Hand-over after the visit to the integrator

The customer fits out surveillance aircraft for a coastal authority and wants a twin-boom fixed-wing surveillance UAV from us. They take 12 a year and fit their own sensors and ground station for this one site.

What they supply:
- A thermal camera, a day camera and a rangefinder. Each is at most 60 x 60 mm and 155 mm long with its lens, 1.55 kg together. All three must look the same way, all round without unwinding, from level to straight down. A half turn may take 4 s.
- A radar of 30 kg, 340 x 270 x 250 mm, 300 W, with two flat antennas of 180 x 42 mm that look down to either side.
- A 28 V ground supply.

What they need:
- Payload up to 70 kg in all. Heaviest take-off 490 kg. Pull-outs of 3.8 g at that mass.
- Eight hours in the air on petrol, and 50 m/s to reach the far sector.
- Take-off and landing on its own wheels from a 600 m gravel strip. Allow a sink of 2.5 m/s at touchdown.
- The shelter door is 8 m wide and 2.6 m high. For road moves, no section may be longer than 4.2 m.
- It stands outdoors in rain and salt air, from -20 to 45 °C.
- The route crosses a town. If the engine stops there, it must come down slowly without being flown. One fault in the flight electronics must not cost control.

Money: about €450,000 an aircraft without sensors, and no more than €250,000 of tooling in all. They expect small changes to openings and brackets after the first two aircraft, so tooling that can't follow would hurt us.

How it is built, and by whom, is open.

---

**What the brief asks of the structure**

I budget 340 kg dry with turret and radar fitted, and about 80 kg of fuel: 420 kg. The rest of the 70 kg payload adds some 31 kg. The structure is sized at 490 kg all the same.

- Pull-out: 490 x 9.81 x 3.8 / 2 = 9.1 kN a side. Less the wing's own weight, each wing lifts its root with 8.1 kN, centred 1,620 mm out.
- Tail: 1,600 N down on the tailplane.
- Landing: 245 kg on each main wheel at 2.5 m/s is 766 J.

**Keeping the propeller out of the picture**

With two booms the engine can sit at either end of the pod. At the nose, three blades at 2,600 rpm would cross the forward view 130 times a second, and exhaust would run over the windows. I put it at the rear. The propeller's radius is 742 mm and the booms stand 1,155 mm out, which leaves about 375 mm between tip and boom. The nose is then free for batteries and radar, which balance the engine. The tank lies close to the balance point, so burning fuel hardly moves it.

**Skins that the tooling money can pay for**

Carbon lay-up would be lighter, but it takes a mould for every skin, as sheet takes a block, and far more hand hours on each of 12 aircraft. Matched press dies would use up the tooling budget. I choose aluminium sheet, stretch-formed over one-sided blocks and then trimmed, so a moved opening changes only the trimming. The fuselage is 5052, 0.8 mm thick, which forms readily. Wing skins are 6061 of 0.6 mm; booms and control surfaces are 0.5 mm. Fuselage, boom and control-surface halves have 1.5° of draft at their parting, so they lift off the block. Ribs, frames and spars are laser-cut aluminium, bonded in, and grow with the skins from -20 to 45 °C. Most fairings, the covers and the turret's shells are printed PA12, which needs no tool.

**Breaking a 7.2 m wing**

In one piece it would be far over the 4.2 m allowed. Each wing therefore plugs into a centre box on two 20 mm pins, 120 mm apart. The moment at the outer pin is 8.1 kN x 1,455 mm = 11.8 kN m. Three 10 mm plates of 7075, 82 mm deep and less the pin's hole, see 356 MPa. That pin carries 98 + 8 = 106 kN in double shear: 169 MPa.

The booms twist the wing: 800 N x 2.22 m = 1.78 kN m a side. A 100 x 76 x 2 mm box tube ahead of the spar takes it at 61 MPa, between two 15 mm levers. The root lever hands it to the spar and to a 45 x 3 mm drag tube, 225 mm ahead. If that tube took it all, it would carry 7.9 kN at 227 mm from its support: 460 MPa. The wing's fore-and-aft pull, an estimated 9 kN over 396 mm², adds 23 MPa. 7075 yields near 500, so this margin is thin. An aircraft must bear 1.5 times this load: the wall must grow to 5 mm, for 316 + 14 = 330 MPa.

**Booms**

Each boom is a 40 x 80 x 1.8 mm tube with an 8 mm cap over and under it, spliced to a smaller rear tube. Where it leaves the wing's spigots, the bare tube would see 800 N x 1,790 mm / 8,850 mm³ = 162 MPa; the caps cut that to 45 MPa and make its root over four times as stiff. Four M6 screws a boom release the whole tail.

**One drive for ten surfaces**

The outer flap is the worst: 0.17 m² at 50 m/s and fully down gives about 260 N at 70 mm, or 18 N m. One type of bought servo of 20 N m, with a holding brake at the flaps, serves all ten surfaces, which helps price and spares. So little is left over the flap's estimated torque that it must be measured, or full flap kept to lower speeds. On the hinge line its 95 mm of length would come off each surface's span. I set it 66 mm forward, where the wing is nearly 50 mm deep even at the aileron's outer end, and join it by two equal 11 mm cranks and a pair of links. At 35° of throw the links carry 20 / (0.011 x cos 35°) = 2.2 kN. Half of that passes each screw's M4 thread, its weakest section, at about 126 MPa. The cranks hide in fixed fairings.

**Landing on gravel**

A telescopic main leg needs ground tubes, seals and a damper. A leaf of 42CrMo4, 20 mm thick, needs cutting, bending and hardening, so price decides. At an estimated 48 N/mm, 766 J gives 8.6 kN and 180 mm of travel. Stress peaks where the leaf leaves its last bar: 8.6 kN x 683 mm / 5,333 mm³ = 1,100 MPa, hence a spring temper. The nose leg steers, so there I accept a sliding piston with spring and damper.

**The turret**

Pan and tilt each have the same gearless motor of 1.4 N m, without backlash. About 0.07 kg m² brought to 60°/s in 0.1 s needs 0.7 N m. A slip ring lets pan turn endlessly. Four rubber mounts carry the turret, and a foam gasket seals the ball's lid. The radar's antennas sit on a V under the belly, behind a printed radome.

**Fuel, heat and current**

A rotationally moulded tank holds about 103 litres, some 77 kg. It lies in foam, because polyethylene swells in petrol. The bought 48 kW rotary engine sheds 29 kW to its coolant; two fans draw 0.6 m³/s through the radiator, which warms that air by 40 K. A bent baffle keeps it and the silencer away from the fuel units.

A 2 kW generator and two batteries feed two 28 V buses. Each flight computer also reaches the other side's servos. Looms run through grommets in the frames, ahead of the wing spar and inside the boom tubes; the plugs that they need at the wing roots and boom joints are not in the model yet. Fuel passes two pumps side by side.

**Order of building, and getting back in**

Centre box, frames, tank and firewall are built as one core and bonded into the port shell; the starboard shell closes it. Gear, engine, wings, parachute, tail, turret and equipment follow. Hatch, nose cap and cowling unscrew. The parachute's opening also reaches wing pins, leg screws and fuel fittings.

**Check against the brief**

- Sensors: the tilt range runs from 20° up to 110° down, and pan is endless. Partly missed: the nose and main legs cross the level view. May the aircraft turn to see past them, or would the customer pay for folding legs? A half turn takes 180 / 60 + 0.1 = 3.1 s of the 4 s allowed: met. Sensor size: missed. Beside a thermal camera of 60 x 60 mm the ball takes a day camera of 50 x 52 mm and a rangefinder of 26 x 60 mm, not three of 60 x 60 mm. It must grow, unless the customer confirms the smaller sizes.
- Radar and its antennas: fitted; coverage to be tested.
- 28 V ground supply: a socket behind the starboard door joins it to the starboard battery. Whether it also feeds the port bus, which carries the radar, is to be tested; if not, that bus needs its own lead from the socket.
- Heaviest take-off 490 kg: not shown. The budget gives 340 + 80 + 31 = 451 kg, but the dry mass is an estimate: the parts must be added up and the first aircraft weighed.
- Payload 70 kg: to be tested. The last 31 kg, on the deck some 1,140 mm ahead of the balance point, moves it 31 x 1,140 / 451 = 78 mm forward, which asks for still more up elevator; the tailplane's new angle must cover that too.
- 3.8 g: missed with the drag tube's 3 mm wall; with 5 mm, to be tested. At 1.5 times the load the spar root's edges yield, at 534 MPa, but it holds up to 47,430 mm³ x 500 MPa = 23.7 kN m, against 17.7; the drag tube is to be proof-loaded first.
- Eight hours: to be tested. It needs a burn under 9.6 kg/h.
- 50 m/s: to be tested. At 75% propeller efficiency there is 720 N of thrust, so lift over drag must exceed 6.7 at 490 kg.
- Take-off from the strip: missed. The wing's chord rises 7.5° toward the tail while the tailplane is level. By estimate, trim takes 27° of the 35° of up elevator at 35 m/s, and the nose lifts too late. As rigged it needs a catapult, which is not included. The tailplane must be set nose-down, at an angle still to be worked out, which moves the holes for its two tubes in its ribs; those in the booms can stay.
- Landing on the strip: to be tested, both the run within 600 m and the sink of 2.5 m/s; 1,100 MPa depends on the temper.
- Door: met, 7.2 m wide of 8 m and 2.28 m high of 2.6 m. Sections: met, the longest is the fuselage with spinner at 3.71 m of 4.2 m.
- Rain, salt and temperature: to be tested.
- Slow descent: a parachute rated for 490 kg is fitted; to be tested.
- One electronic fault: partly missed. Computers, radios and buses are doubled, but there is only one inertial navigator, and each surface has only one servo. Three navigators and three flight computers are needed, so that two outvote a false one and cut it off; as drawn, a computer steps in only when the other falls silent. Any surface whose jam at full throw the others can't overcome, to be worked out, must be split, with a servo to each half.
- Price and tooling: not costed; parts and tools must be priced against €450,000 and €250,000 before release. One-sided blocks, laser-cut plates, printed fairings, leaf legs and one servo type serve them.

Two trade-offs in service: the parachute must come out before the wings do, and the tank can't be changed without opening bonded frames. The parachute is ballistic and could fire at whoever lifts it out: a pin, put in from outside first, must block its firing unit, and the flight computers must refuse take-off while it is in.

**Still tied to a catapult**

The model that follows has none of these changes yet. All hold up its release, and so do the customer's answers on the sensors' sizes and on the legs, since folding ones need other gear frames.

design.py (build123d, millimetres) builds the pieces and their assembly, and ends with product, the parts list, where each made piece names the folder of its shop programs. Its other words: bodies: what moves as one, the first standing still; joins: how the copies of a body hold; joints: a tree, each at 0 in the pose drawn; stops: copies that meet at the end of a range; loops: pins that close a linkage; rolls: how it runs on the floor; springs: their two ends; cables: drawn only; order: each copy with the way it comes from, and how far; show: about six seconds of the product at work; along: threaded on before the wire is fixed; carries: the load of its use; yearly: how many are made in a year; spec: the ratings, loads, sizes and flows of such a product; drives: what moves each axis; tools: tool points with their payload; tolerances: datums, sizes and fits that matter, by piece. Part 1 of 7:

FILE: design.py
"""Falco twin-boom surveillance aircraft. Laid out with x toward the port tip, y aft from the nose and z up from the floor; PARKED then turns it."""

import math
from bisect import bisect
from collections import defaultdict
from contextlib import contextmanager
from fnmatch import fnmatchcase
from functools import cache
from typing import Callable, NamedTuple

from build123d import *


PORT, STARBOARD = 1, -1
SIDES = {PORT: "port", STARBOARD: "starboard"}
X, Y, Z = Vector(1, 0, 0), Vector(0, 1, 0), Vector(0, 0, 1)
PARKED = Rot(0, 0, -90)  # tail toward +x
LOW = (Align.CENTER, Align.CENTER, Align.MIN)
HIGH = (Align.CENTER, Align.CENTER, Align.MAX)


def leaning(origin, angle):
    """A frame whose y rises aft by the angle; its z leans forward as much."""
    return Plane(origin, x_dir=X, z_dir=Z.rotate(Axis.X, angle))


HULL_WALL, FOIL_WALL, THIN_WALL, RIM_WALL = 0.8, 0.6, 0.5, 1
FAIRING_WALL, STRAP_WALL, COVER_WALL = 2.5, 2, 1.8  # of printed fairings, straps and servo covers
BOND, EDGE_BOND, SEAM = 0.15, 0.1, 1.5  # glue line; the same at a square edge under a sloping skin; gap round what opens
LINE_DEEP = 0.15  # a panel line is a shallow groove, cut by a round as wide as a seam
GROMMET, BIG_GROMMET, LOOM_GROMMET = 14, 22, 30  # their holes
TIGHT, SLIP = 0.015, 0.012  # a side: a wheel bearing's press fit; a thin-section bearing's bonded slip fit
DRAFT = math.tan(math.radians(1.5))  # of the halves at their parting
PLATE, FRAME, JOINT_RIB, FIREWALL, BULKHEAD_THICK = 4, 6, 12, 10, 12  # ribs, frames, the rib under a skin joint, and the two walls that carry engine and nose leg
RIB_BAR, FRAME_BAR, TRUSS_LEAN = 6, 10, 38  # what lightening leaves of ribs and frames; the slant of a rib's diagonals

# Fuselage: y, half width, belly, crown, widest line, how much the top narrows, fullness of the belly
HULL_ROWS = [
    (0, 1, 693, 695, 694, 0, 2),
    (15, 36, 662, 731, 695, 0.05, 2),
    (60, 73, 641, 787, 699, 0.12, 2.1),
    (160, 126, 629, 860, 714, 0.2, 2.3),
    (350, 195, 627, 967, 750, 0.26, 2.6),
    (620, 252, 641, 1083, 797, 0.27, 2.8),
    (950, 292, 665, 1210, 852, 0.24, 2.9),
    (1300, 315, 695, 1328, 911, 0.18, 2.9),
    (1700, 325, 730, 1436, 974, 0.08, 2.9),
    (2100, 326, 761, 1502, 1034, 0, 2.8),
    (2500, 315, 795, 1537, 1098, -0.08, 2.7),
    (2800, 294, 852, 1552, 1165, -0.1, 2.4),
    (3050, 260, 958, 1560, 1248, -0.1, 2.2),
    (3250, 200, 1112, 1564, 1345, -0.06, 2),
    (3440, 102, 1354, 1562, 1458, 0, 2),
]
NOSE_SEAM, COWL_SEAM, COWL_END, LAP = 612, 2760, 3428, 24
SCOOP_HALF, SCOOP_RISE = 160, 36
HATCH = [(705, 1135), (825, 990), (1763, 1076), (1763, 1520)]  # the seam, in y and z
DOOR_AT, DOOR_SIZE = (1088, 922), (186, 74)
HULL_LINE = 830  # a panel line runs on from the hatch's rear seam, down the flank to this height
LID_Y, LID_LONG, LID_DEEP = 2422, 368, 56  # the lid over the parachute, the wing pins and the fuel fittings
ANTENNAS, ANTENNA_LENGTH, ANTENNA_RAKE = [(663, 1), (1233, 1), (750, -1)], 135, 11  # y, on the crown or the belly
BLISTER_ROWS = [(232, 925, 24), (260, 927, 24), (310, 930, 23), (380, 935, 18)]  # nose camera: y, centre height, radius
RADOME, RADOME_SIZE = leaning((0, 2275, 786), 4.5), (115, 186, 64)
ARRAY_SIZE, ARRAY_LOOK, ARRAY_KEEL = (42, 180, 8), 45, -44  # two radar arrays look out sideways, so far from straight down, from a V whose keel lies at this height
KEEL = [(2690, 646), (2900, 715), (3050, 787), (3210, 915), (3290, 1050)]
KEEL_FOOT, KEEL_TOP, KEEL_THICK = (2540, 623), 2520, 9

# Wing: its frame lies in the main spar, with y along the chord
WING = leaning((0, 2200, 1400), 7.5)
ROOT_X, KINK_X, TIP_X = 245, 1155, 3470
# x, leading edge, hinge, trailing edge, height of the chord, half thickness, the same at the hinge, camber
WING_ROWS = [(ROOT_X, -352, 229, 377, -31, 55, 25, 16), (KINK_X, -389, 182, 380, 39, 58, 29, 16), (TIP_X, -28, 330, 436, -125, 32, 18, 7)]
TIP_RAKE = 170, 15  # the leading edge starts to curve so far inboard of the tip's seam, and is so far back there
TIP_ROWS = [(0, 0, 0, 1, 0), (25, 8, 3, 0.98, 2), (52, 22, 7, 0.92, 6), (78, 45, 11, 0.8, 12), (100, 78, 15, 0.63, 19), (115, 118, 18, 0.43, 25), (123, 168, 19, 0.2, 29)]  # out, nose back, tail back, thickness, droop
LIGHT_AT, LIGHT_SIZE = (120, -160, -24), (34, 17)  # from the hinge at the tip rib; half length and radius
LIGHT_LEAD = -X.rotate(Axis.Y, 15)  # the way that its lead takes
TIP_NEST = (10, 45, 60)  # the tip lies corner to corner in the printer
WING_LINE = 2160  # the outer wing's skins are jointed where flap and aileron meet
COVE, BLUNT = 12, 5  # the fixed skin ends so far ahead of a hinge; so much is trimmed off a sharp trailing edge
INNER_FLAP_X, OUTER_FLAP_X = (292, 1109), (1216, 2170)
OUTER_RIB_X = (1540, 1850, WING_LINE, 2500, 2850)
NOSE_RIB_X, REAR_RIB_X = (570, 830, 1230, *OUTER_RIB_X), (600, 860, *OUTER_RIB_X, 3180)
SPAR_END, DOUBLER_END, TIP_SPAR_X, SPAR_THICK = 2980, 1640, (2640, 3310), 10
SPAR_CAPS = [(400, 25), (1640, 25), (1700, 29), (1950, 23), (2250, 17), (3300, 15)]  # x, depth left over and under a slot
DOUBLER_CAPS = [(400, 20), (1000, 13), (1640, 10)]
STUB_X, STUB_H, STUB_DEPTH, WING_PINS, WING_PIN, PIN_SHOULDER = 303, -24, 82, (45, 165), 20, 50
CHEEK_SIZE, BAR_SIZE, BOX_BOLTS = (390, 124, 8), (31, 20, 290), (-132, -104, 104, 132)  # centre box
CAGE_SIZE, CAGE_SCREWS, PIN_WASHER = (384, 46, 10), (-120, 0, 120), 4  # holds the wing pins' lock nuts
BRIDLE_EYE, BRIDLE_LUG = (78, 18, 10.5), (15, 32, 12)  # under the lid: along the chord, radius, hole; two lugs on the inner box bolts: thick, deep, past the lower bolt
SHACKLE = 10, 20, 40  # pin and bow, inside width and length
# The boom's moment goes through the spar into the outer lever, along the torsion tube, and from the root lever into spar and drag tube
LEVERS, LEVER_THICK, TORSION_C, TORSION_TUBE = {"Root lever": (312, 20), "Outer lever": (1090, 30)}, 15, -135, (100, 76, 2)  # x, half pitch of its bolts; width, height, wall
DRAG_AT, DRAG_D, DRAG_WALL, DRAG_HALF, BEAM_X = (-225, -8), 45, 3, 335, 85
DRAG_PIN, DRAG_SEAT = (8, 70, 6, 11, 13, 5.5), -51  # a shoulder screw from below ties each root lever to the drag tube; the height of its head
LOOM_C = -62  # the wing's loom runs so far ahead of the spar

# Booms: the frame's y runs aft along the boom from the main spar
BOOM = leaning((KINK_X, 2212, 1449), 4.4)
BOOM_ROWS = [(70, 38, 62), (450, 38, 62), (900, 36, 59), (1500, 32, 52), (1950, 29, 45), (2100, 24, 38)]  # along, half width, half height
BOOM_ROOT = [(70, 26, 35), (130, 34, 50), (210, 37, 58), (320, 38, 62), (439, 38, 62)]
BOOM_FULL, BOOM_JOINT, BOOM_END, BOOM_FEATHER = 3, 440, 2085, (93, 84)  # the last: where the root fairing starts, under and over the wing
FRONT_BOOM, REAR_BOOM = (40, 80, 1.8, 205, 1760), (36, 55, 3, 1560, 2375)  # width, height, wall, from, to
BOOM_CAP, CAP_THICK = [(205, 19), (470, 19), (1560, 6)], 8  # bonded over and under the front tube: along, half width
BOOM_BOLTS, SPLICE_PINS, SPLICE_Z, FORMERS = (320, 390), (1600, 1720), -6, (460, 1150, 1850)
SPIGOT_X, SPIGOT_H, SPIGOT_BOLTS, SPIGOT_END = 10.25, 46, 30, 430  # two plates on the spar carry each boom

# Tail
CANT = 15.5
FIN = Plane((KINK_X + 4, 4125, 1598), x_dir=Z.rotate(Axis.Y, -CANT), z_dir=-X.rotate(Axis.Y, -CANT))  # x up the fin, y aft, z inboard
FIN_SWEEP, FIN_HINGE, RUDDER_CHORD = 21, 618, 131
FIN_ROWS = [(-173, 335, 22, 18), (0, 0, 42, 18), (648, 704, 19, 15)]  # height, leading edge, half thickness, the same at the hinge
FIN_FOOT, FIN_TOP, RUDDER_GAP = [(-175, 336, 1), (-203, 393, 1), (-212, 415, 0.6)], [(676, 742, 0.9), (694, 830, 0.6), (706, 985, 0.2)], 7.5  # height, leading edge, thickness
FIN_POSTS, POST_LOOM = ((245, -95, 175), (375, -135, 290)), -50
FIN_RIBS, FIN_PLUG = {60: 240, 360: 290}, 15  # along the hinge: reach; cap and foot enter the skins so far
TAIL_Z, TAIL_NOSE, TAIL_HINGE, TAIL_END, TAIL_THICK = 1620, 4238, 4700, 4843, (36, 18)
ELEVATOR_X, ELEVATOR_SKEW, TAIL_RIB_X = (54, 1104), 10, (290, 545, 800, 1060)
TAIL_TUBES, TAIL_WALLS, TAIL_LOOM = ((4420, 1620, 32), (4545, 1628, 16)), (2.5, 2), 4335  # y, z, diameter
POD_NOSE = [(4372, 7), (4402, 15), (4462, 60)]  # y, half width: its feather edge is trimmed off along this line
POD_Z, POD_ROWS = 1640, [(4310, 5), (4360, 15.5), (4420, 25.5), (4520, 35), (4700, 43), (4880, 46), (4985, 35), (5025, 16), (5034, 0)]

# The drive that all ten surfaces share. The servos are irreversible and hold each closed metal surface at over 70 Hz, so none needs a balance weight
TUBE_D, TUBE_WALL, JOURNAL = 18, 1.5, 10
RIB_AT, CRANK_AT, CRANK_THICK, LINK_AT, LINK_THICK = 1.2, 10.8, 8, (7.6, 19), 3  # along the hinge, from the surface's end; a link lies on each side of the cranks
LINK_PIN, LINK_BUSH, LINK_EYE, LINK_WIDE, LINK_SHOULDER, CRANK_ROOM = 5, 7, 5, 7, 12, (16.6, 27)  # the last: half height, length
SCREW_ROOM = 14, 44  # to draw a link screw: width, and how far from the surface's end
CRANK, SERVO_AT, SERVO_SIZE, SERVO_SOCKET = 11, 66, (76, 26, 95), 30
SERVO_SCREWS = [(u, w) for u in (-16, 46) for w in (-8, 8)]
FLANK_SCREWS, COVER_CHORD, COVER_REACH = [(16, -25), (16, -75)], (41, 125), 125  # a flush cover on the servo's flank: ahead of the hinge, and along it
COVER_PAST = {"inner flap": 20, "outer flap": 26, "aileron": 28, "elevator": 28, "rudder": 70}  # so far past the surface's end, over the crank
HUB_PIN, HUB_DEPTH, REAR_SPAR = 28, 36, 3
SURFACE_RIBS = "first", "second", "third", "last"
ARM_THICK, ARM_BUSH = 8, 20  # the middle hinge

# Gear
TYRE_D, TYRE_WIDE, BEAD, RIM_HALF, AXLE, WHEEL_BOLTS = 260, 70, 100, 30, 20, 33
VALVE_D, VALVE_Z = 9, 8  # the hole for the stem of a tyre's tube
MAIN_AXLE, SPAT_X = Vector(818, 2557, TYRE_D / 2), 810
STRUT = leaning((0, 446, TYRE_D / 2), -3)  # z up the nose leg from the axle
LEG = leaning((0, MAIN_AXLE.Y, MAIN_AXLE.Z), 7.5)  # the main legs lie in its x-z plane
LEG_TOP, LEG_KNEE, LEG_THICK, FOOT_X = (172, 676), (735, 68), 20, (735, 755)
# A main leg is a leaf spring. Its root lies between two frames and bears on bars, so that no screw takes its moment
LEG_FRONT, LEG_REAR = [(-195, -9.8), (20, -9.8), (680, -16)], [(-195, 70.2), (-45, 70.2), (680, 16)]  # its edges: along the leg from the belly, aft
LEG_BEND, LEG_SCREWS, LEG_HOSE, FAIRING_PADS = 40, (8, 52), 92, (90, 640)
LEG_EYE, AXLE_SPIGOT, TORQUE_PIN = 42, 24, 24  # the axle is spigoted through an eye at the foot, which takes the wheel's moment; the pin lies so far over it
LEG_BARS, LEG_BAR_SIZE, LEG_TIES = [(-180, -1, 0), (-80, -1, 0.2), (-55, 1, 0.1)], (20, 36, 26), [(-90, 28), (-140, -28)]  # along, over or under, play; thick, deep, tenon
FAIRING_ROWS = [(-70, -48, 152, 27), (100, -49, 146, 26), (350, -48, 128, 23), (600, -42, 96, 19), (850, -30, 46, 15)]  # along the leg, nose, tail, half thickness
FAIRING_END = 826
SPAT_Y, SPAT_FULL, SPAT_WALL = (-230, -10, 368), 2.4, 2  # nose, widest place and tail, from the axle
SPAT_Z, SPAT_SIZE, SPAT_PAD = 58, (95, 120), 54  # above the axle; half width and half height; where it is screwed
SPAT_SCREWS = [(y, z) for y in (-20, 20) for z in (40, 76)]
FORK_HALF, FORK_THICK, FORK_TOP, FORK_WIDE = 48, 6, 148, 70
STRUT_D, PISTON_D, COLLAR_Z, ELBOW, SCISSOR_PIN = 44, 28, (190, 460), 115, 38
SCISSOR_SHOULDER, SCISSOR_WASHER = 10, 1.5  # they leave a link 0.5 of play
STRUT_TRAVEL, TUBE_FOOT, TUBE_STEP, TUBE_TOP, LUG_Z, LUG_THICK = (-20, 50), 252, 540, 716, (553, 678), 20
BORE, GLAND_D, GLAND, PISTON_TOP, PLUG_Z, PLUG_PIN, STEER_AT, STEER_POSTS = 32, 33, 36, 308, 680, 701.2, 738.2, (26, 62)
SPRING = (31, 6, 26, 374)  # outside, wire, coils, free length: 32 N/mm, 700 N at rest
DAMPER, BUMPER = (16, 8, 400, 560), (8, 24)  # inside the spring: case, rod, foot of the case, top of the rod; collar, rubber
LUG_HALF, LUG_BOLTS, WEB_SCREWS, CALIPER_BOLTS, DISC_Z, SHOULDER_Z, SPAT_ARM = 35, 22, (85, 140), (84, 32), -52, -59, 5
CALIPER_SIZE, CALIPER_Z, CALIPER_TURN = (77, 42, 44), (-77, -38), 20  # radius of its middle, depth, width; piston side and jaw; degrees up from aft
BULKHEAD_Y = 186  # front of the nose bulkhead, behind the strut

# Turret
BALL_AT, BALL_R, BALL_FLAT, BALL_WALL, LOOK_DOWN = Vector(0, 1233, 485), 134, 108, 4, 32
YOKE_R, STRAP, NECK_D, WINDOW = (136, 142), 58, 130, (120, 124)
DRIVE_FLANGE, DRIVE_BOLTS, SHAFT_BOLTS, SHAFT_OUT = 124, 56, 15.5, 6.5
BENCH_Z, BENCH_BOLTS = -56, 70
BALL_JOINT, BALL_GASKET = BENCH_Z - PLATE - 2, (2, 1.3)  # where the lid parts from the ball; the closed-cell foam between them, free and squeezed

# Engine bay: the frame's z runs aft along the propeller's axis from the spinner's base
THRUST = Plane((0, 3440, 1455), x_dir=-X, z_dir=Y.rotate(Axis.X, 3))
PROP_R, PROP_Z, PROP_TURN, PROP_BOLTS, SPINNER = 742, 48, -4.5, 37.5, (106, 275)
SPINNER_WALL, SPINNER_NOSE, BLADE_SLOT = 1.5, 4, (56, 86, 22)  # radius of its flat tip; a blade's opening: width, height, corner
BACKPLATE_R = SPINNER[0] - SPINNER_WALL - 0.2
FIREWALL_Z, ENGINE_Z, CRANK_Y, MOUNT_BASE, MOUNT_TOP, MOUNT_PLATE = -760, -470, -120, 140, 95, 6
# Two fans draw 0.6 m3/s through the belly's front windows, a duct and the radiator, which gives up 29 kW to it. A baffle leads that air past the silencer
# and out of the rear windows; over it the scoop airs engine, intake, fuel units and control unit
COWL_WINDOWS, WINDOW_STRIP = [(2825, 3020, 49), (3062, 3262, 52)], 30  # inlet and outlet in each half: from y, to y, depth as seen from the side; what is left at the seam
TAILPIPE_AT, RADIATOR_Y = (3170, 98), 2925  # y and x, in the port outlet
RADIATOR_SIZE, RADIATOR_LIFT, RADIATOR_THREAD, FAN_D, FAN_HIGH = (376, 230, 45), 88, {5: 12, 6: 16}, 176, 55
FAN_SCREWS, DUCT_SCREWS, RADIATOR_SCREWS, BRACKET_SCREWS, BRACKET_THICK = (83, 105), (110, 104), (-85, 45), (-402, -445), 10
BAFFLE_SILL, BAFFLE_ROOF, BAFFLE_KNEE, BAFFLE_SLOPE, BAFFLE_THICK, BAFFLE_BEND = -380.5, -259.5, 60, 45, 1, 3  # its underside, under the control unit and under the engine; where it starts to rise
BAFFLE_SCREWS, BAFFLE_GAP, BAFFLE_SEAL = (120, 240, 380), 4, 12  # so far behind the firewall; its edge lies so deep under the skin, and its seal's inner edge so deep
SILL_HALF = 272  # the baffle's front passes through the cowling's ring
BAFFLE_HOLES = [(112, 70, GROMMET), (335, 158, BIG_GROMMET)]  # behind the firewall, x, hole: a fan's lead, a coolant hose
ENGINE_TANK, ENGINE_TANK_AT, TAILPIPE = (84, 110, 190), (44, 33), (36, 25, 40)  # header and oil tanks; bore, ends under and past the skin
STRAPS, STRAP_SIZE = {"Belly strap": (3342, 0.045), "Crown strap": (3330, 0.955), "Nose strap": (170, 0.055)}, (46, 40)  # y, girth of its screws; length, half width
CRUSH_PLATE = 120, 10  # on the propeller's hub

# Inside the fuselage
DECK_Z, DECK_Y, SHELF_Z, SHELF_Y, TRAY_Z, TRAY_Y, SHEET = 745, (700, 1455), 800, (1470, 1820), 898, (1095, 1455), 3
CRADLES = [(820, DECK_Z), (1085, DECK_Z), (1390, DECK_Z), (1490, SHELF_Z), (1790, SHELF_Z)]
BAY_FRAME_C, TANK_FRAME_C, GEAR_FRAME, GEAR_TOPS = -388, -180, 10, (-45, -420)
LONGERON_AT, LONGERON = (228, -110), (20, 2)  # through the bay frame to the firewall: x, height; side, wall
LONGERON_LAP, LAP_BOLTS = 150, (-430, -510)  # each runs on so far ahead of the bay frame, bonded and bolted to a keel beam
# Two trusses carry the nose under the hatch, from the bay frame to the nose bulkhead
KEEL_BEAM_X, KEEL_BEAM_TOPS = 212, (-88, 770)  # their inner faces; their upper edges at the bay frame and at the bulkhead
KEEL_NODES, KEEL_BARS = (705, 810, 940, 1090, 1260, 1450, 1680, 1830), (12, 26, 16)  # y, on the upper and the lower chord in turn; width of diagonals, upper and lower chord
KEEL_TENONS, NOSE_TENON, TENON = (-230, -470), 662, 56  # their heights in the bay frame and in the bulkhead; length
TANK_SIZE, TANK_H, TANK_R, TANK_C, TANK_WALL = (512, 422), -340, 101, (-370, 156), 4
FLOOR_HALF, LINER, TANK_STOP, TANK_STOPS = 150, 12, 50, [(165, -220), (165, -450)]  # closed-cell NBR foam on all six sides takes up 1% of moulding error and 2% of swell in petrol
TANK_PORTS = {"Filler": (0, -100, 1, 50), "Fuel outlet": (40, 95, 1, 28), "Tank vent": (-30, 100, 1, 28), "Fuel return": (-100, 100, 1, 28), "Drain valve": (0, -322, -1, 28)}  # x, along the chord, roof or floor, hole
TANK_BOSS, TANK_THREAD, TANK_SEAL, PLUG_HIGH = (40, 10), (20, 1.5), (30, 2, 1.6), 16  # each fitting screws into a spin-welded boss, onto a seal: across, free and squeezed
FILLER_HOSE, FILLER_STUB, HOSE_CLIP = (50, 5, 12), 42, (12, 0.8)  # bore, wall, height of its lower end; the neck's height; band
FILLER_D, DRAIN_D, DRAIN_HOLE, VENT_HOLE, VENT_OUT = 70, 14, 30, (0, 84, 12), (2350, 215)  # the vent hose passes the spar frame, and leaves the belly at y, x
CHUTE_SIZE, CHUTE_C, CHUTE_TOP, CHUTE_BOLTS, LID_SCREWS = (250, 220, 425), 300, 35, (140, 70), (105, 92)
BEARER_H, BEARER_SIZE = -60, (12, 40, 24)  # under the parachute's ears: thick, deep, tenon
TURRET_MOUNTS, TRAY_POSTS = 85, (175, 160)
PITOT_D = 8  # flush in the nose
# A fan on the radar draws 0.03 m3/s through two belly vents, the deck and the radar's finned duct; it passes the computers and leaves by the rear vents
BAY_VENTS, VENT_SIZE, VENT_SLATS = [(950, 110), (1640, 110)], (100, 14, 2), (9, 45)  # y, x; across, deep, wall; pitch, slope
BAY_FAN, BAY_FAN_SCREWS = (120, 32, 116), 52.5  # side, height, bore
# Bought boxes: case (x, y, z), screws (half pitch in x and y), thread, and sockets if not two
BATTERY, RADIO, RADAR, NAVIGATOR, SERVO_DRIVE = ((130, 180, 170), (76, 70), 5), ((120, 110, 60), (70, 40), 4, 3), ((340, 270, 250), (182, 95), 5, 4), ((60, 80, 45), (38, 30), 4), ((90, 60, 25), (53, 20), 4)
PUMP, GASCOLATOR, REGULATOR, BRAKE_UNIT = ((46, 110, 46), (32, 0), 5), ((56, 90, 56), (37, 0), 5, 3), ((80, 36, 40), (50, 0), 5, 4), ((170, 50, 60), (95, 0), 5)
ENCODER, ENGINE_UNIT, CONTACTOR, GYRO = ((150, 100, 50), (85, 35), 4, 6), ((170, 80, 35), (95, 0), 5, 6), ((50, 50, 55), (32, 0), 5), ((36, 36, 20), (25, 0), 4)
BATTERY_AT, CONTACTOR_AT, GYRO_AT = (120, 662), (120, 795), 55  # on the nose bulkhead; behind the sensors' bench
ENCODER_AT, RADIO_AT, RADAR_AT, NAVIGATOR_AT, SERVO_DRIVE_AT = (0, 1560), (92, 758), (0, 955), (0, 1300), (0, 1405)
BUTTON_D, PANEL_THREAD, MASTER_AT = 28, 22, 38  # stop button and ground supply socket; the master switch lies so far aft of the button
SERVICE_PORTS = 38, 32  # the holes that reach them, behind a door
COMPUTER_AT, COMPUTER_SIZE, COMPUTER_BOARD, POWER_AT, POWER_BOARD, BOARD_EDGE = (85, 1185), (130, 100, 32), (90, 60), (120, 1345), (110, 110), 4.5
BOARD_THICK, BOARD_CORNER, STANDOFF = 1.6, 3, 6
WING_LOOM, FEED_AT, FEED_HOLE, FUEL_WAY, FUEL_HOLE = (184, -75), (40, -590), 14, (185, -85), (190, -215, 14)  # holes in the frames
SIDE_LOOMS = [(292, TANK_H, BIG_GROMMET), (292, TANK_H + 40, GROMMET), (292, TANK_H - 40, GROMMET)]  # engine loom, generator, starter
FIREWALL_LOOMS = [(225, -200, BIG_GROMMET), (225, -160, GROMMET), (225, -238, GROMMET)]
LOOMS, POWER_PLUG_Y = {"wing": -42.5, "tail": -25.5, "engine": -8.5, "nose": 8.5, "payload": 25.5, "avionics": 42.5}, 37  # the plugs on a power board
POWER_INLETS, STOP_PLUG = {"generator": (-36, -43), "battery": (6, -43)}, (-20, -6)


# ---------------------------------------------------------------- curves and shells


def smooth(rows):
    """The natural cubic spline through rows (t, values...), as a function of t."""
    ts, columns = [r[0] for r in rows], []
    for values in list(zip(*rows))[1:]:
        gain, bend = [0] * len(ts), [0] * len(ts)
        for k in range(1, len(ts) - 1):
            before, after = ts[k] - ts[k - 1], ts[k + 1] - ts[k]
            pivot = 2 * (before + after) - before * gain[k - 1]
            turn = 6 * ((values[k + 1] - values[k]) / after - (values[k] - values[k - 1]) / before)
            gain[k], bend[k] = after / pivot, (turn - before * bend[k - 1]) / pivot
        for k in range(len(ts) - 2, 0, -1):
            bend[k] -= gain[k] * bend[k + 1]
        columns.append((values, bend))

    def at(t):
        k = min(max(bisect(ts, t) - 1, 0), len(ts) - 2)
        h = ts[k + 1] - ts[k]
        q = (t - ts[k]) / h
        p = 1 - q
        return [p * v[k] + q * v[k + 1] + ((p**3 - p) * m[k] + (q**3 - q) * m[k + 1]) * h * h / 6 for v, m in columns]

    return at


def straight(rows, t):
    """The values at t on straight lines between rows (t, values...)."""
    k = min(max(bisect([r[0] for r in rows], t) - 1, 0), len(rows) - 2)
    q = (t - rows[k][0]) / (rows[k + 1][0] - rows[k][0])
    return [u + (v - u) * q for u, v in zip(rows[k][1:], rows[k + 1][1:])]


def spread(a, b, count):
    return [a + (b - a) * k / (count - 1) for k in range(count)]


def solve(f, a, b):
    """Where f passes zero between a and b."""
    rising = f(a) < f(b)
    for _ in range(26):
        a, b = ((a + b) / 2, b) if (f((a + b) / 2) < 0) == rising else (a, (a + b) / 2)
    return (a + b) / 2


def normal(surface, a, b):
    return (surface(a + 0.01, b) - surface(a - 0.01, b)).cross(surface(a, b + 1e-4) - surface(a, b - 1e-4)).normalized()


def under(surface, depth):
    """The surface that lies so deep under this one."""
    return lambda a, b: surface(a, b) - normal(surface, a, b) * depth


def spline(points):
    return Edge.make_spline([Vector(p) for p in points], parameters=list(range(len(points))))


def outline(*runs):
    """A flat face: each run is a point, or a list of points on a curve; straight lines join them."""
    runs = [[Vector(p) for p in run] if isinstance(run, list) else [Vector(run)] for run in runs]
    edges = []
    for run, following in zip(runs, runs[1:] + runs[:1]):
        edges += [Edge.make_spline(run)] if len(run) > 1 else []
        edges += [Edge.make_line(run[-1], following[0])] if (run[-1] - following[0]).length > 1e-5 else []
    face = Face(Wire(edges))
    return face if face.normal_at().Z > 0 else -face


def half_body(surface, stations, depth=0.0, foot=1.0, ruled=False, marks=41):
    """The solid under a surface (a along x; b from rim to rim over +z), so deep under it, on a foot below z = 0."""
    rings, inner = [], under(surface, depth)
    for a in stations:
        points = [inner(a, b) for b in spread(0, 1, marks)]
        across = surface(a, 1) - surface(a, 0)
        across = Vector(across.X, across.Y, 0).normalized()
        if a in (stations[0], stations[-1]):
            face = across.cross(Z)
            runs = [(surface(a + 0.01, b) - surface(a - 0.01, b)).normalized() for b in spread(0, 1, marks)]
            level = surface(a, 0).dot(face)
            if min(abs(run.dot(face)) for run in runs) < 0.25:  # a closed end
                runs, level = [face] * marks, points[marks // 2].dot(face)
            points = [p + run * ((level - p.dot(face)) / run.dot(face)) for p, run in zip(points, runs)]
        last, first = (p - Z * (p.Z + foot) + across * (way * 0.08 * (p.Z + foot)) for p, way in ((points[-1], 1), (points[0], -1)))
        rings.append(Wire([spline(points), Edge.make_line(points[-1], last), Edge.make_line(last, first), Edge.make_line(first, points[0])]))
    return Solid.make_loft(rings, ruled)


class Panel(NamedTuple):
    """A formed skin, drawn over +z."""

    surface: Callable
    stations: list
    wall: float
    span: tuple  # its trimmed ends in x
    cuts: tuple = ()  # trimmed off its rim, seen along z
    holes: tuple = ()  # point on the outside, outward axis, diameter
    ruled: bool = False
    aft: float = 5000  # its trimmed edge in y
    depth: float = 0  # how far its outside lies under the surface
    floor: float = 0.6 * BOND
    strip: float = 0  # what the windows leave standing at the seam
    windows: tuple = ()  # routed out, seen along z
    lines: tuple = ()  # panel lines: a, and b at both ends


def panel_line(panel, a, start, end):
    """The way of the groove's centre."""
    return [under(panel.surface, LINE_DEEP - SEAM / 2)(a, b) for b in spread(start, end, 25)]


@cache
def formed(panel, *words):
    """The skin that panel(*words) describes."""
    p = panel(*words)
    with BuildPart() as skin:
        add(half_body(p.surface, p.stations, p.depth, p.depth + 1, p.ruled))
        with Locations((p.span[0], p.aft, p.floor)):
            Box(p.span[1] - p.span[0], 10000, 500, align=(Align.MIN, Align.MAX, Align.MIN), mode=Mode.INTERSECT)
        add(half_body(p.surface, p.stations, p.depth + p.wall, p.depth + p.wall + 2.5, p.ruled), mode=Mode.SUBTRACT)
        for cut in (*p.cuts, *p.windows):
            extrude(Pos(0, 0, p.strip) * cut, 500, dir=Z, mode=Mode.SUBTRACT)
        for at, axis, d in p.holes:
            with Locations(Plane(at, z_dir=axis)):
                Cylinder(d / 2, 20 + d, mode=Mode.SUBTRACT)
        for line in p.lines:
            way = spline(panel_line(p, *line))
            add(Solid.sweep(Face(Wire.make_circle(SEAM / 2, Plane(way @ 0, x_dir=X - way % 0 * (way % 0).X, z_dir=way % 0))), way), mode=Mode.SUBTRACT)
    return skin.part


def handed(shape, hand):
    """The shape, or for hand -1 its mirror image in y."""
    with BuildPart() as piece:
        add(shape if hand > 0 else shape.mirror(Plane.XZ))
    return piece.part


def section(surface, plane, thick, marks, bounds, middle=None):
    """Points in the plane's coordinates that keep a plate of this thickness inside a surface. For each mark b, a is sought within bounds."""
    points = []
    for b in marks:
        places = [solve(lambda a: (surface(a, b) - plane.origin).dot(plane.z_dir) - face, *bounds) for face in (-thick / 2, thick / 2)]
        points.append([local(plane, surface(a, b)) for a in places])
    middle = middle or sum((pair[0] for pair in points), Vector()) / len(points)
    found = []
    for k, (p, q) in enumerate(points):
        run = points[min(k + 1, len(points) - 1)][0] - points[max(k - 1, 0)][0]
        out = Vector(run.Y, -run.X).normalized()
        found.append((p, q, out))
    way = 1 if sum((p - middle).dot(out) for p, q, out in found) > 0 else -1
    return [Vector(p.X, p.Y) + out * way * min(0, (q - p).dot(out) * way) for p, q, out in found]


def local(plane, point):
    p = Vector(point) - plane.origin
    return Vector(p.dot(plane.x_dir), p.dot(plane.y_dir), p.dot(plane.z_dir))


def world(plane, x, y=0.0, z=0.0):
    x, y, z = x if isinstance(x, (Vector, tuple)) else (x, y, z)
    return plane.origin + plane.x_dir * x + plane.y_dir * y + plane.z_dir * z


def within(plane, origin=(0, 0, 0), x_dir=X, z_dir=Z):
    """A frame given in another frame's coordinates."""
    return Plane(world(plane, Vector(origin)), x_dir=world(plane, Vector(x_dir)) - plane.origin, z_dir=world(plane, Vector(z_dir)) - plane.origin)


def across(vector, side):
    """A point or direction of the port side, on the side named."""
    x, y, z = vector
    return Vector(x * side, y, z)


def beside(plane, side, flat=False):
    """A port frame on the side named: its y turns round, or for a flat piece its z."""
    return Plane(across(plane.origin, side), x_dir=across(plane.x_dir, side), z_dir=across(plane.z_dir, side) * (side if flat else 1))


def flipped(plane):
    return Plane(plane.origin, x_dir=plane.x_dir, z_dir=-plane.z_dir)


def oval(angle, power):
    """Sine and cosine stretched onto a superellipse."""
    s, c = math.sin(angle), math.cos(angle)
    k = (abs(s) ** power + abs(c) ** power) ** (-1 / power)
    return s * k, c * k


def rounded(points, radius):
    with BuildSketch() as sketch:
        add(outline(*points))
        fillet(sketch.vertices(), radius)
    return sketch.sketch.face()


def oblong(x, y, wide, high, radius=0.0, angle=0.0):
    with BuildSketch() as sketch, Locations((x, y)):
        RectangleRounded(wide, high, radius, rotation=angle) if radius else Rectangle(wide, high, rotation=angle)
    return sketch.sketch.face()


def disc(x, y, d):
    return Face(Wire.make_circle(d / 2, Plane((x, y, 0))))


def corners(x, y):
    return [(i * x, j * y) for i in (1, -1) for j in ((1, -1) if y else (1,))]


def circle_of(radius, count, start=0.0):
    return [tuple(X.rotate(Axis.Z, start + 360 * k / count) * radius)[:2] for k in range(count)]


def plate(face, thick, holes=(), windows=(), keep=None):
    """A flat piece about z = 0: its outline, what of it is kept, windows, and holes (x, y, d)."""
    with BuildPart() as piece:
        with BuildSketch():
            add(face)
            if keep:
                add(keep, mode=Mode.INTERSECT)
            for window in windows:
                add(window, mode=Mode.SUBTRACT)
        extrude(amount=thick / 2, both=True)
        for x, y, d in holes:
            with Locations((x, y)):
                Hole(d / 2)
    return piece.part


def clipped(points, way, limit):
    """What of a convex polygon lies short of the limit, along a way."""
    kept = []
    for p, q in zip(points, points[1:] + points[:1]):
        a, b = (v[0] * way[0] + v[1] * way[1] - limit for v in (p, q))
        kept += [p] if a <= 0 else []
        kept += [tuple(u + (v - u) * a / (a - b) for u, v in zip(p, q))] if a * b < 0 else []
    return kept


def enclosed(points):
    """A polygon's area; negative if it runs clockwise."""
    return sum(p[0] * q[1] - p[1] * q[0] for p, q in zip(points, points[1:] + points[:1])) / 2


def rim_of(face):
    points = []
    for edge in face.outer_wire().order_edges():
        points += [(p.X, p.Y) for p in edge.positions(spread(0, 1, 2 if edge.geom_type == GeomType.LINE else 4 + min(int(edge.length / 12), 36))[:-1])]
    return points if enclosed(points) > 0 else points[::-1]


def lightening(faces, bar, xs=(), ys=(), holes=(), solid=(), lean=0.0, web=None):
    """Windows in what the convex faces share. They leave a rim, bars at xs and ys (those at xs lean to and fro), and a land round each hole and each solid face."""
    corner, web, room = min(bar, 6) / 2 + 1, web or bar, [(5000 * i, 5000 * j) for i, j in ((1, 1), (-1, 1), (-1, -1), (1, -1))]
    for points in map(rim_of, faces):
        for p, q in zip(points, points[1:] + points[:1]):
            out = (q[1] - p[1]) / math.dist(p, q), (p[0] - q[0]) / math.dist(p, q)
            room = clipped(room, out, p[0] * out[0] + p[1] * out[1] - bar - corner)
    lands = [([(x, y)], d / 2) for x, y, d in holes] + [(rim_of(face), 0) for face in solid]
    slants = [(math.cos(math.radians(lean)), math.sin(math.radians(lean)) * (-1) ** k) for k in range(len(xs))]
    columns, rows = ([None, *lines, None] for lines in ([(way, x * way[0]) for way, x in zip(slants, xs)], [((0, 1), y) for y in ys]))
    windows, ways = [], circle_of(1, 24)
    for sides in ((a, b, c, d) for a, b in zip(columns, columns[1:]) for c, d in zip(rows, rows[1:])):
        cell = room
        for sign, side in zip((-1, 1, -1, 1), sides):
            cell = clipped(cell, [sign * v for v in side[0]], sign * side[1] - web / 2 - corner) if side else cell
        for points, r in lands:
            cell = max((clipped(cell, way, min(x * way[0] + y * way[1] for x, y in points) - r - bar - corner) for way in ways), key=lambda c: round(enclosed(c), 3))
        while len(cell) > 3:  # corners that add next to nothing go
            gain, k = min((enclosed([cell[k - 2], cell[k - 1], cell[k]]) / max(math.dist(cell[k - 2], cell[k]), 1e-6), k) for k in range(len(cell)))
            if gain > 0.7:
                break
            cell.pop(k - 1)
        if enclosed(cell) > 90 and enclosed(cell) > 1.2 * max(math.dist(cell[0], p) for p in cell):
            with BuildSketch() as window:
                add(outline(*cell))
                offset(amount=corner)
            windows.append(window.sketch.face())
    return windows


def trussed(face, thick, bar, xs=(), ys=(), holes=(), windows=(), keep=None, solid=(), **words):
    """A plate that is lightened all over."""
    return plate(face, thick, holes, [*windows, *lightening([face, *[keep] * bool(keep)], bar, xs, ys, holes, [*windows, *solid], **words)], keep)


def mirrored(places):
    return sorted({way * v for v in places for way in (1, -1)})


def turned(*points):
    """A solid of revolution about z from its half section (r, z)."""
    with BuildPart() as piece:
        with BuildSketch(Plane.XZ):
            add(outline(*points))
        revolve(axis=Axis.Z)
    return piece.part


def drilled(at, along, d, depth):
    """The room that a drill leaves, with its point."""
    return Plane(at, z_dir=along).location * turned((0, -1), (d / 2, -1), (d / 2, depth), (0, depth + 0.3 * d))


def through(at, along, d, length):
    return Solid.make_cylinder(d / 2, length, Plane(Vector(at) - Vector(along) * (length / 2), z_dir=along))


def feather(at, way, up, r):
    """The room that trims a fairing's feather edge to an arc, which points along a way to a place on the skin"""
    with BuildPart() as room:
        with BuildSketch(Plane(at, x_dir=way, z_dir=up)):
            Rectangle(1.4 * r, 2 * r)
            with Locations((-r, 0)):
                Circle(r, mode=Mode.SUBTRACT)
        extrude(amount=8, both=True)
    return room.part


def seen_from(plane, shape):
    """A shape of the aircraft's frame, in the plane's coordinates."""
    return plane.location.inverse() * shape


# ---------------------------------------------------------------- fuselage shape

HULL = Plane((0, 0, 0), x_dir=Y, z_dir=X)  # the port half's frame: x aft, y up, z outward
hull_rows = smooth([(math.sqrt(r[0]), *r[1:]) for r in HULL_ROWS])


def hull(y, b):
    """The fuselage in the port half's frame; b runs from the belly (0) to the crown (1)."""
    wide, belly, crown, mid, narrow, full = hull_rows(math.sqrt(max(y, 0)))
    out, down = oval(math.pi * b, full if b < 0.5 else 2)
    out *= wide * (1 - narrow * down**2 * (b > 0.5))
    return Vector(y, mid - down * ((mid - belly if b < 0.5 else crown - mid) - DRAFT * out), out)


def cowl(y, b):
    """The fuselage with the cooling scoop on its crown."""
    p = hull(y, b)
    fade = math.cos(math.pi / 2 * (y - COWL_SEAM) / (COWL_END + 12 - COWL_SEAM)) ** 2
    return p + Y * (SCOOP_RISE * fade * max(0, 1 - (p.Z / SCOOP_HALF) ** 2) ** 2.5 * (b > 0.5))


def hull_mark(y, z):
    return solve(lambda b: hull(y, b).Y - z, 0, 1)


def hull_half(y, z):
    return hull(y, hull_mark(y, z)).Z


def on_hull(y, b, surface=hull):
    """A frame on the port skin, with z outward."""
    return Plane(surface(y, b), z_dir=normal(surface, y, b))


def stations(start, end):
    return spread(start, end, max(round((end - start) / 70), 4) + 1)


@cache
def hull_solids(start, end, depth):
    """Both halves of the solid fuselage between two stations, so deep under its skin."""
    half = HULL.location * half_body(hull, stations(start, end), depth, abs(depth) + 1)
    return [half, half.mirror(Plane.YZ)]


def frame_outline(plane, thick, depth=HULL_WALL + BOND):
    """A frame that fits inside the fuselage, in its own plane, whose x is lateral."""
    inner = under(hull, depth)
    half = section(lambda y, b: world(HULL, inner(y, b)), plane, thick, spread(0.004, 0.996, 49), (plane.origin.Y - 200, plane.origin.Y + 200))
    return outline(half, [Vector(-p.X, p.Y) for p in half[::-1]])


# ---------------------------------------------------------------- wing and tail shapes


def profile(t, thick, hinge, camber=0.0, side=1):
    """Height of an aerofoil at the fraction t of the way from its nose to its hinge (NACA four-digit, hinge at 77%)."""
    naca = lambda x: 10 * (0.2969 * math.sqrt(x) - 0.126 * x - 0.3516 * x**2 + 0.2843 * x**3 - 0.1015 * x**4)
    return side * (thick * naca(0.77 * t) + (hinge - thick * naca(0.77)) * t**3) + camber * 6.75 * t * (1 - t) ** 2


class Foil:
    """A fixed surface in the frame of its hinge: x along the hinge, y aft, z up.
    rows: place on the hinge, length ahead of it, chord behind it, half thickness, the same at the hinge, camber.
    rake: over what length at the outer end the nose curves back, and how far."""

    def __init__(self, plane, rows, sweep=0.0, rake=(1, 0)):
        self.plane, self.rows, self.rake = plane, rows, rake
        self.chord = Vector(math.sin(math.radians(sweep)), math.cos(math.radians(sweep)))

    def point(self, s, b):
        """b runs from the lower hinge edge (-1) round the nose (0) to the upper (1)."""
        ahead, _, thick, hinge, camber = straight(self.rows, s)
        ahead -= self.rake[1] * max(0, 1 + (s - ahead * self.chord.X - self.rows[-1][0]) / self.rake[0]) ** 3
        return X * s - self.chord * (ahead * (1 - b * b)) + Z * profile(b * b, thick, hinge, camber, math.copysign(1, b))

    def half(self, face):
        """The upper (1) or lower (-1) skin, each over +z."""
        return lambda s, b: (lambda p: Vector(p.X, p.Y, p.Z * face))(self.point(s, b * face))

    def inside(self, depth=FOIL_WALL + BOND):
        inner = under(self.point, depth)
        return lambda s, b: world(self.plane, inner(s, b))

    def station(self, x):
        """The place on the hinge that lies so far from the centre line."""
        return (x - self.plane.origin.X) / self.plane.x_dir.X

    def radius(self, s):
        return straight(self.rows, s)[3]

    def tail(self, s):
        return straight(self.rows, s)[1] * self.chord.Y

    def moving(self, s, b):
        """Half of the control surface behind it: a round nose and a wedge."""
        r, tail = self.radius(s), self.tail(s) + BLUNT
        arc = r * (math.pi - math.acos(r / tail))
        flank = math.sqrt(tail**2 - r**2)
        run = (arc + flank) * (0.45 * b + 0.55 * b**3)
        turn, past = min(run, arc) / r, max(run - arc, 0)
        lean = DRAFT * r * math.sin(turn) * max(0, math.cos(turn))
        return Vector(s, -r * math.cos(turn) + past * math.sin(turn) + lean, r * math.sin(turn) + past * math.cos(turn))

    def hinge(self, s, way):
        """The frame at a surface's end: z along the hinge and out of the surface, x forward."""
        return within(self.plane, (s, 0, 0), -Y, X * way)


def wing_panel(inner, outer, **words):
    a, b = (Vector(row[0], row[2], row[4]) for row in (inner, outer))
    plane = within(WING, a, b - a, (b - a).cross(Y))
    rows = [(s, r[2] - r[1], r[3] - r[2], *r[5:]) for s, r in ((0, inner), ((b - a).length, outer))]
    return Foil(plane, rows, math.degrees(math.asin((b - a).normalized().Y)), **words)


def fin_foil():
    sweep = math.radians(FIN_SWEEP)
    rows = [(h / math.cos(sweep), FIN_HINGE + h * math.tan(sweep) - nose, RUDDER_CHORD, thick, hinge, 0) for h, nose, thick, hinge in FIN_ROWS]
    return Foil(within(FIN, (0, FIN_HINGE, 0), (math.cos(sweep), math.sin(sweep), 0)), rows, FIN_SWEEP)


INNER, OUTER, FIN_FOIL = wing_panel(*WING_ROWS[:2]), wing_panel(*WING_ROWS[1:], rake=TIP_RAKE), fin_foil()
TAIL = Foil(Plane((0, TAIL_HINGE, TAIL_Z)), [(s, TAIL_HINGE - TAIL_NOSE, TAIL_END - TAIL_HINGE, *TAIL_THICK, 0) for s in (0, KINK_X)])
LEG_WAY = Vector(LEG_KNEE[0] - LEG_TOP[0], 0, LEG_KNEE[1] - LEG_TOP[1]).normalized()
LEG_AXIS = within(LEG, (LEG_TOP[0], 0, LEG_TOP[1]), LEG_WAY, LEG_WAY.cross(Y))  # x down the port leg, y aft
BOOM_SKIN = within(BOOM, (0, 0, 0), Y, X)  # x aft, y up, z outboard
boom_rows, fairing_rows = smooth(BOOM_ROWS), smooth(FAIRING_ROWS)


def boom(s, b):
    wide, high = boom_rows(s)
    out, down = oval(math.pi * b, BOOM_FULL)
    return Vector(s, -down * (high - DRAFT * out * wide), out * wide)


def fairing(s, b):
    """Half of a main leg's fairing, from its nose (0) to its sharp tail (1)."""
    nose, tail, thick = fairing_rows(s)
    t = b * b
    return Vector(s, nose + (tail - nose) * t, math.copysign(profile(t, thick, 0), b * (1 - b + 1e-9)))


# ---------------------------------------------------------------- fuselage

RIM_DEPTH = HULL_WALL + BOND
SPAR_PLANE = within(WING, (0, 0, 0), X, -Y)  # x lateral, y up, z forward
BULKHEAD = within(STRUT, (0, BULKHEAD_Y + BULKHEAD_THICK / 2, 0), X, -Y)
GEAR_C = local(WING, LEG.origin).Y + LEG_FRONT[0][1] - 0.2 - GEAR_FRAME / 2
LEG_GAP = LEG_REAR[0][1] - LEG_FRONT[0][1] + 0.4  # between the two gear frames
REAR_GEAR_C = GEAR_C + LEG_GAP + GEAR_FRAME
FRAME_C = BAR_SIZE[0] / 2 + CHEEK_SIZE[2] + FRAME / 2
BAR_H = [STUB_H + way * (STUB_DEPTH + BAR_SIZE[1] + 0.6) / 2 for way in (1, -1)]
MOUNT_BOLTS = [(x, y + CRANK_Y) for x, y in corners(MOUNT_BASE, MOUNT_BASE)]
FIREWALL_UNITS = [("Fuel pump", PUMP, -60, CRANK_Y), ("Fuel pump", PUMP, 60, CRANK_Y), ("Gascolator", GASCOLATOR, -218, -298), ("Starter contactor", CONTACTOR, 218, -298),
                  ("Engine control unit", ENGINE_UNIT, 0, -335), ("Fuel regulator", REGULATOR, 0, -202)]
FLOOR_H = TANK_H - TANK_SIZE[1] / 2 - LINER - FRAME / 2
BRAKE_H = -425
LONGERON_NOSE = BAY_FRAME_C - FRAME / 2 - LONGERON_LAP
KEEL_BEAM = Plane((KEEL_BEAM_X + FRAME / 2 - BOND, 0, 0), x_dir=Y, z_dir=X)  # x aft, y up
PITOT = Plane((0, 0, HULL_ROWS[0][4]), x_dir=X, z_dir=-Y)


def in_hull(point):
    return local(HULL, point)


def hull_hole(point, axis, d):
    return in_hull(point), in_hull(axis), d


def skin_at(y):
    return cowl if y > COWL_SEAM else hull


def on_belly(y, x):
    return on_hull(y, solve(lambda b: hull(y, b).Z - x, 0, 0.5))


def antenna_frame(y, end):
    """On the centre seam, with z along the skin's normal."""
    b = (end + 1) / 2
    run = hull(y + 1, b) - hull(y - 1, b)
    return Plane(world(HULL, hull(y, b)), x_dir=X * -end, z_dir=Vector(0, -run.Y, run.X) * end)


def antenna_hole(k):
    frame = antenna_frame(*ANTENNAS[k])
    return hull_hole(frame.origin, frame.z_dir, 6.6)


def hatch_face(grow):
    with BuildSketch() as sketch:
        add(outline(*HATCH, (HATCH[0][0], HATCH[-1][1])))
        offset(amount=grow, kind=Kind.INTERSECTION)
        fillet(sketch.vertices().sort_by(Axis.Y)[:2], max(14 + grow, 12))
    return sketch.sketch.face()


def all_but(face):
    return (oblong(1700, 1100, 4000, 2000) - face).face()


@cache
def skin_screws():
    """Frames of the screws in the port half of the hatch, door, cowling and nose cap"""
    (y0, z0), (y1, z1) = HATCH[1:3]
    sill = [(y, z0 + (z1 - z0) * (y - y0) / (y1 - y0) + LAP / 2) for y in spread(y0 + 45, y1 - 45, 4)]
    door = [(DOOR_AT[0] + way * (DOOR_SIZE[0] / 2 - 16), DOOR_AT[1]) for way in (1, -1)]
    places = lambda points: [on_hull(y, hull_mark(y, z)) for y, z in points]
    return {"hatch": places([*sill, (y1 - LAP / 2, 1330)]), "door": places(door), "cowl": [on_hull(COWL_SEAM + LAP / 2, b) for b in (0.14, 0.36, 0.58, 0.76)],
            "nose": [on_hull(NOSE_SEAM - LAP / 2, b) for b in (0.1, 0.37, 0.66, 0.88)], "blister": [on_hull(278, 0.955)],
            **{name: [on_hull(y, b, skin_at(y))] for name, (y, b) in STRAPS.items()}}


def screw_holes(*which):
    return tuple((f.origin, f.z_dir, 4.5) for name in which for f in skin_screws()[name])


def nose_panel():
    foot = world(STRUT, 0, 0, 500)
    holes = hull_hole(foot, -STRUT.z_dir, STRUT_D + 4), (hull(288, 1), Y, 20), hull_hole(PITOT.origin, PITOT.z_dir, PITOT_D + 0.3), *screw_holes("nose", "blister", "Nose strap")
    return Panel(hull, [t * t for t in spread(0, math.sqrt(NOSE_SEAM + 25), 19)], HULL_WALL, (-10, NOSE_SEAM - 0.5), holes=holes)


def lid_notch(gap):
    """The parachute's opening is a notch in the crown, whose bevelled edge seats the lid."""
    return oblong(LID_Y, hull(LID_Y, 1).Y - LID_DEEP + 100, LID_LONG + 2 * gap, 200 + 2 * gap, 11 + gap, 4)


def leg_hole(c, d):
    s = solve(lambda s: (lambda p: on_belly(p.Y, p.X).origin.Y - p.Z)(world(LEG_AXIS, s, c, 0)), -70, 40)
    return hull_hole(world(LEG_AXIS, s, c, 0), LEG_AXIS.x_dir, d)

def fuselage_panel():
    spar, loom, drag = (in_hull(world(WING, 0, c, h)) for c, h in ((0, STUB_H), (LOOM_C, STUB_H), DRAG_AT))
    windows = (oblong(*DOOR_AT, DOOR_SIZE[0] + SEAM, DOOR_SIZE[1] + SEAM, 12), oblong(spar.X, spar.Y, 54, STUB_DEPTH + 3, 11, 7.5), disc(loom.X, loom.Y, 28), disc(drag.X, drag.Y, DRAG_D + 1))
    holes = ((hull(BALL_AT.Y, 0), -Y, NECK_D + 6), *(leg_hole(c, d) for c, d in ((LEG_FRONT[0][1] + 20, 48), (LEG_REAR[0][1] - 20, 48), (LEG_HOSE, 12))),
             *((on_belly(*at).origin, on_belly(*at).z_dir, VENT_SIZE[0]) for at in BAY_VENTS),
             (hull(RADOME.origin.Y - 125, 0), -Y, 12), antenna_hole(0), antenna_hole(2), (on_belly(*VENT_OUT).origin, on_belly(*VENT_OUT).z_dir, 12),  # bilge drain to port; the fuel vent to starboard, away from the exhaust
             *(hull_hole(world(port_frame(name), 0, 0, to_skin(name)), port_frame(name).z_dir, d) for name, d in (("Filler", FILLER_D + 0.3), ("Drain valve", DRAIN_HOLE))))
    y, z = HATCH[2]
    line = y, hull_mark(y, HULL_LINE), hull_mark(y, z - 6)
    return Panel(hull, stations(NOSE_SEAM - 25, COWL_SEAM + 25), HULL_WALL, (NOSE_SEAM + 0.5, COWL_SEAM - SEAM / 2), (hatch_face(SEAM / 2), lid_notch(SEAM)), holes, windows=windows, lines=(line,))


def hatch_panel():
    return Panel(hull, stations(680, 1790), HULL_WALL, (690, 1780), (all_but(hatch_face(-SEAM / 2)),), (*screw_holes("hatch"), antenna_hole(1)))


def door_panel(side):
    """The stop button lies flush in the port one"""
    button = (hull(DOOR_AT[0], hull_mark(*DOOR_AT)), Z, BUTTON_D + 2)
    return Panel(hull, stations(DOOR_AT[0] - 130, DOOR_AT[0] + 130), HULL_WALL, (DOOR_AT[0] - 110, DOOR_AT[0] + 110),
                 (all_but(oblong(*DOOR_AT, DOOR_SIZE[0] - SEAM, DOOR_SIZE[1] - SEAM, 11)),), (*screw_holes("door"), *[button] * (side == PORT)))


def cowling_panel():
    edge = lambda depth, a, b: [tuple(under(hull, depth)(y, 0))[:2] for y in spread(a, b, 4)]
    windows = tuple(rounded([*edge(-13, a, b), *edge(deep, b, a)], 11) for a, b, deep in COWL_WINDOWS)
    holes = screw_holes("cowl", "Belly strap", "Crown strap")
    return Panel(cowl, spread(COWL_SEAM - 20, COWL_END + 11, 17), HULL_WALL, (COWL_SEAM + SEAM / 2, COWL_END), holes=holes, strip=WINDOW_STRIP, windows=windows)


def strap_frame(name):
    y, b = STRAPS[name]
    return Plane(world(HULL, skin_at(y)(y, round(b))))


def make_strap(name):
    """Under a seam of the cowling or the nose cap. Each half screws to it, and so comes off past the propeller or the leg"""
    y, (long, wide), (hole,) = STRAPS[name][0], STRAP_SIZE, skin_screws()[name]
    inside = lambda depth: seen_from(strap_frame(name), HULL.location * half_body(skin_at(y), spread(y - 60, y + 60, 7), depth, depth + 1))
    screw = seen_from(strap_frame(name), HULL.location * through(hole.origin, hole.z_dir, 4.5, 30))
    seam = skin_at(y)(y + 10, round(STRAPS[name][1])) - skin_at(y)(y - 10, round(STRAPS[name][1]))
    with BuildPart() as half:
        with Locations(Rot(math.degrees(math.atan2(seam.Y, seam.X)), 0, 0)):  # its ends are square to the skin
            Box(wide, long, 100, align=(Align.MIN, Align.CENTER, Align.CENTER))
        add(inside(RIM_DEPTH), mode=Mode.INTERSECT)
        add(inside(RIM_DEPTH + STRAP_WALL), mode=Mode.SUBTRACT)
        add(screw, mode=Mode.SUBTRACT)
    return doubled(half.part)


def hatch_rim_panel():
    """The ledge under the hatch's and the door's seams"""
    with BuildSketch() as band:
        add(hatch_face(LAP))
        add(oblong(DOOR_AT[0], DOOR_AT[1] + 20, DOOR_SIZE[0] + 2 * LAP, DOOR_SIZE[1] + 2 * LAP + 40, 14))
        fillet([v for v in band.vertices() if abs(v.X - DOOR_AT[0]) < DOOR_SIZE[0] and v.Y > DOOR_AT[1]], 12)
    cuts = hatch_face(-LAP), all_but(band.sketch.face())
    ports = [(hull(y, hull_mark(y, DOOR_AT[1])), Z, d) for y, d in zip((DOOR_AT[0], DOOR_AT[0] + MASTER_AT), SERVICE_PORTS)]
    return Panel(hull, stations(650, 1820), RIM_WALL, (660, 1810), cuts, (*screw_holes("hatch", "door"), *ports), depth=RIM_DEPTH)


def ring_panel(seam):
    """The ledge under the nose cap's or the cowling's seam"""
    return Panel(hull, stations(seam - 60, seam + 60), RIM_WALL, (seam - LAP, seam + LAP), holes=screw_holes("cowl" if seam == COWL_SEAM else "nose"), depth=RIM_DEPTH)


def make_skin(hand, panel, *words):
    return handed(formed(panel, *words), hand)


def doubled(half):
    """The port half of a piece, joined to its mirror image."""
    with BuildPart() as piece:
        add(half)
        mirror(about=Plane.YZ)
    return piece.part


LID = within(WING, (0, CHUTE_C, CHUTE_TOP))  # on the canister's top


def make_lid():
    """Its posts stand on the canister. Their nylon screws tear when the parachute fires."""
    outside, room = (seen_from(LID, hull_solids(LID_Y - 230, LID_Y + 230, depth)[0]) for depth in (0, FAIRING_WALL))
    posts = [(x, y) for x, y in corners(*LID_SCREWS) if x > 0]
    with BuildPart() as half:
        add(seen_from(LID, HULL.location * Solid.extrude(lid_notch(0), Z * 200)))
        add(room, mode=Mode.SUBTRACT)
        with Locations(*posts):
            Cylinder(8, 80, align=LOW)
        add(outside, mode=Mode.INTERSECT)
        with Locations(*((x, y, 94) for x, y in posts)):
            CounterBoreHole(2.25, 4.5, 90, 100)
    return doubled(half.part)


def ellipsoid(size):
    with BuildPart() as body:
        Sphere(1, rotation=(0, 90, 0))
        scale(by=size, about=(0, 0, 0))
    return body.part


def make_radome():
    with BuildPart() as half:
        add(ellipsoid(RADOME_SIZE))
        add(ellipsoid(tuple(v - FAIRING_WALL for v in RADOME_SIZE)), mode=Mode.SUBTRACT)
        split(bisect_by=Plane.YZ)
        add(seen_from(RADOME, hull_solids(2040, 2520, -BOND)[0]), mode=Mode.SUBTRACT)
    return doubled(half.part)


def array_frame():
    """Behind the port array, with z along its beam."""
    beam = (-Z).rotate(Axis.Y, -ARRAY_LOOK)
    return within(RADOME, Z * ARRAY_KEEL + Y.cross(-beam) * (ARRAY_SIZE[0] / 2 + 1), Y.cross(beam), beam)
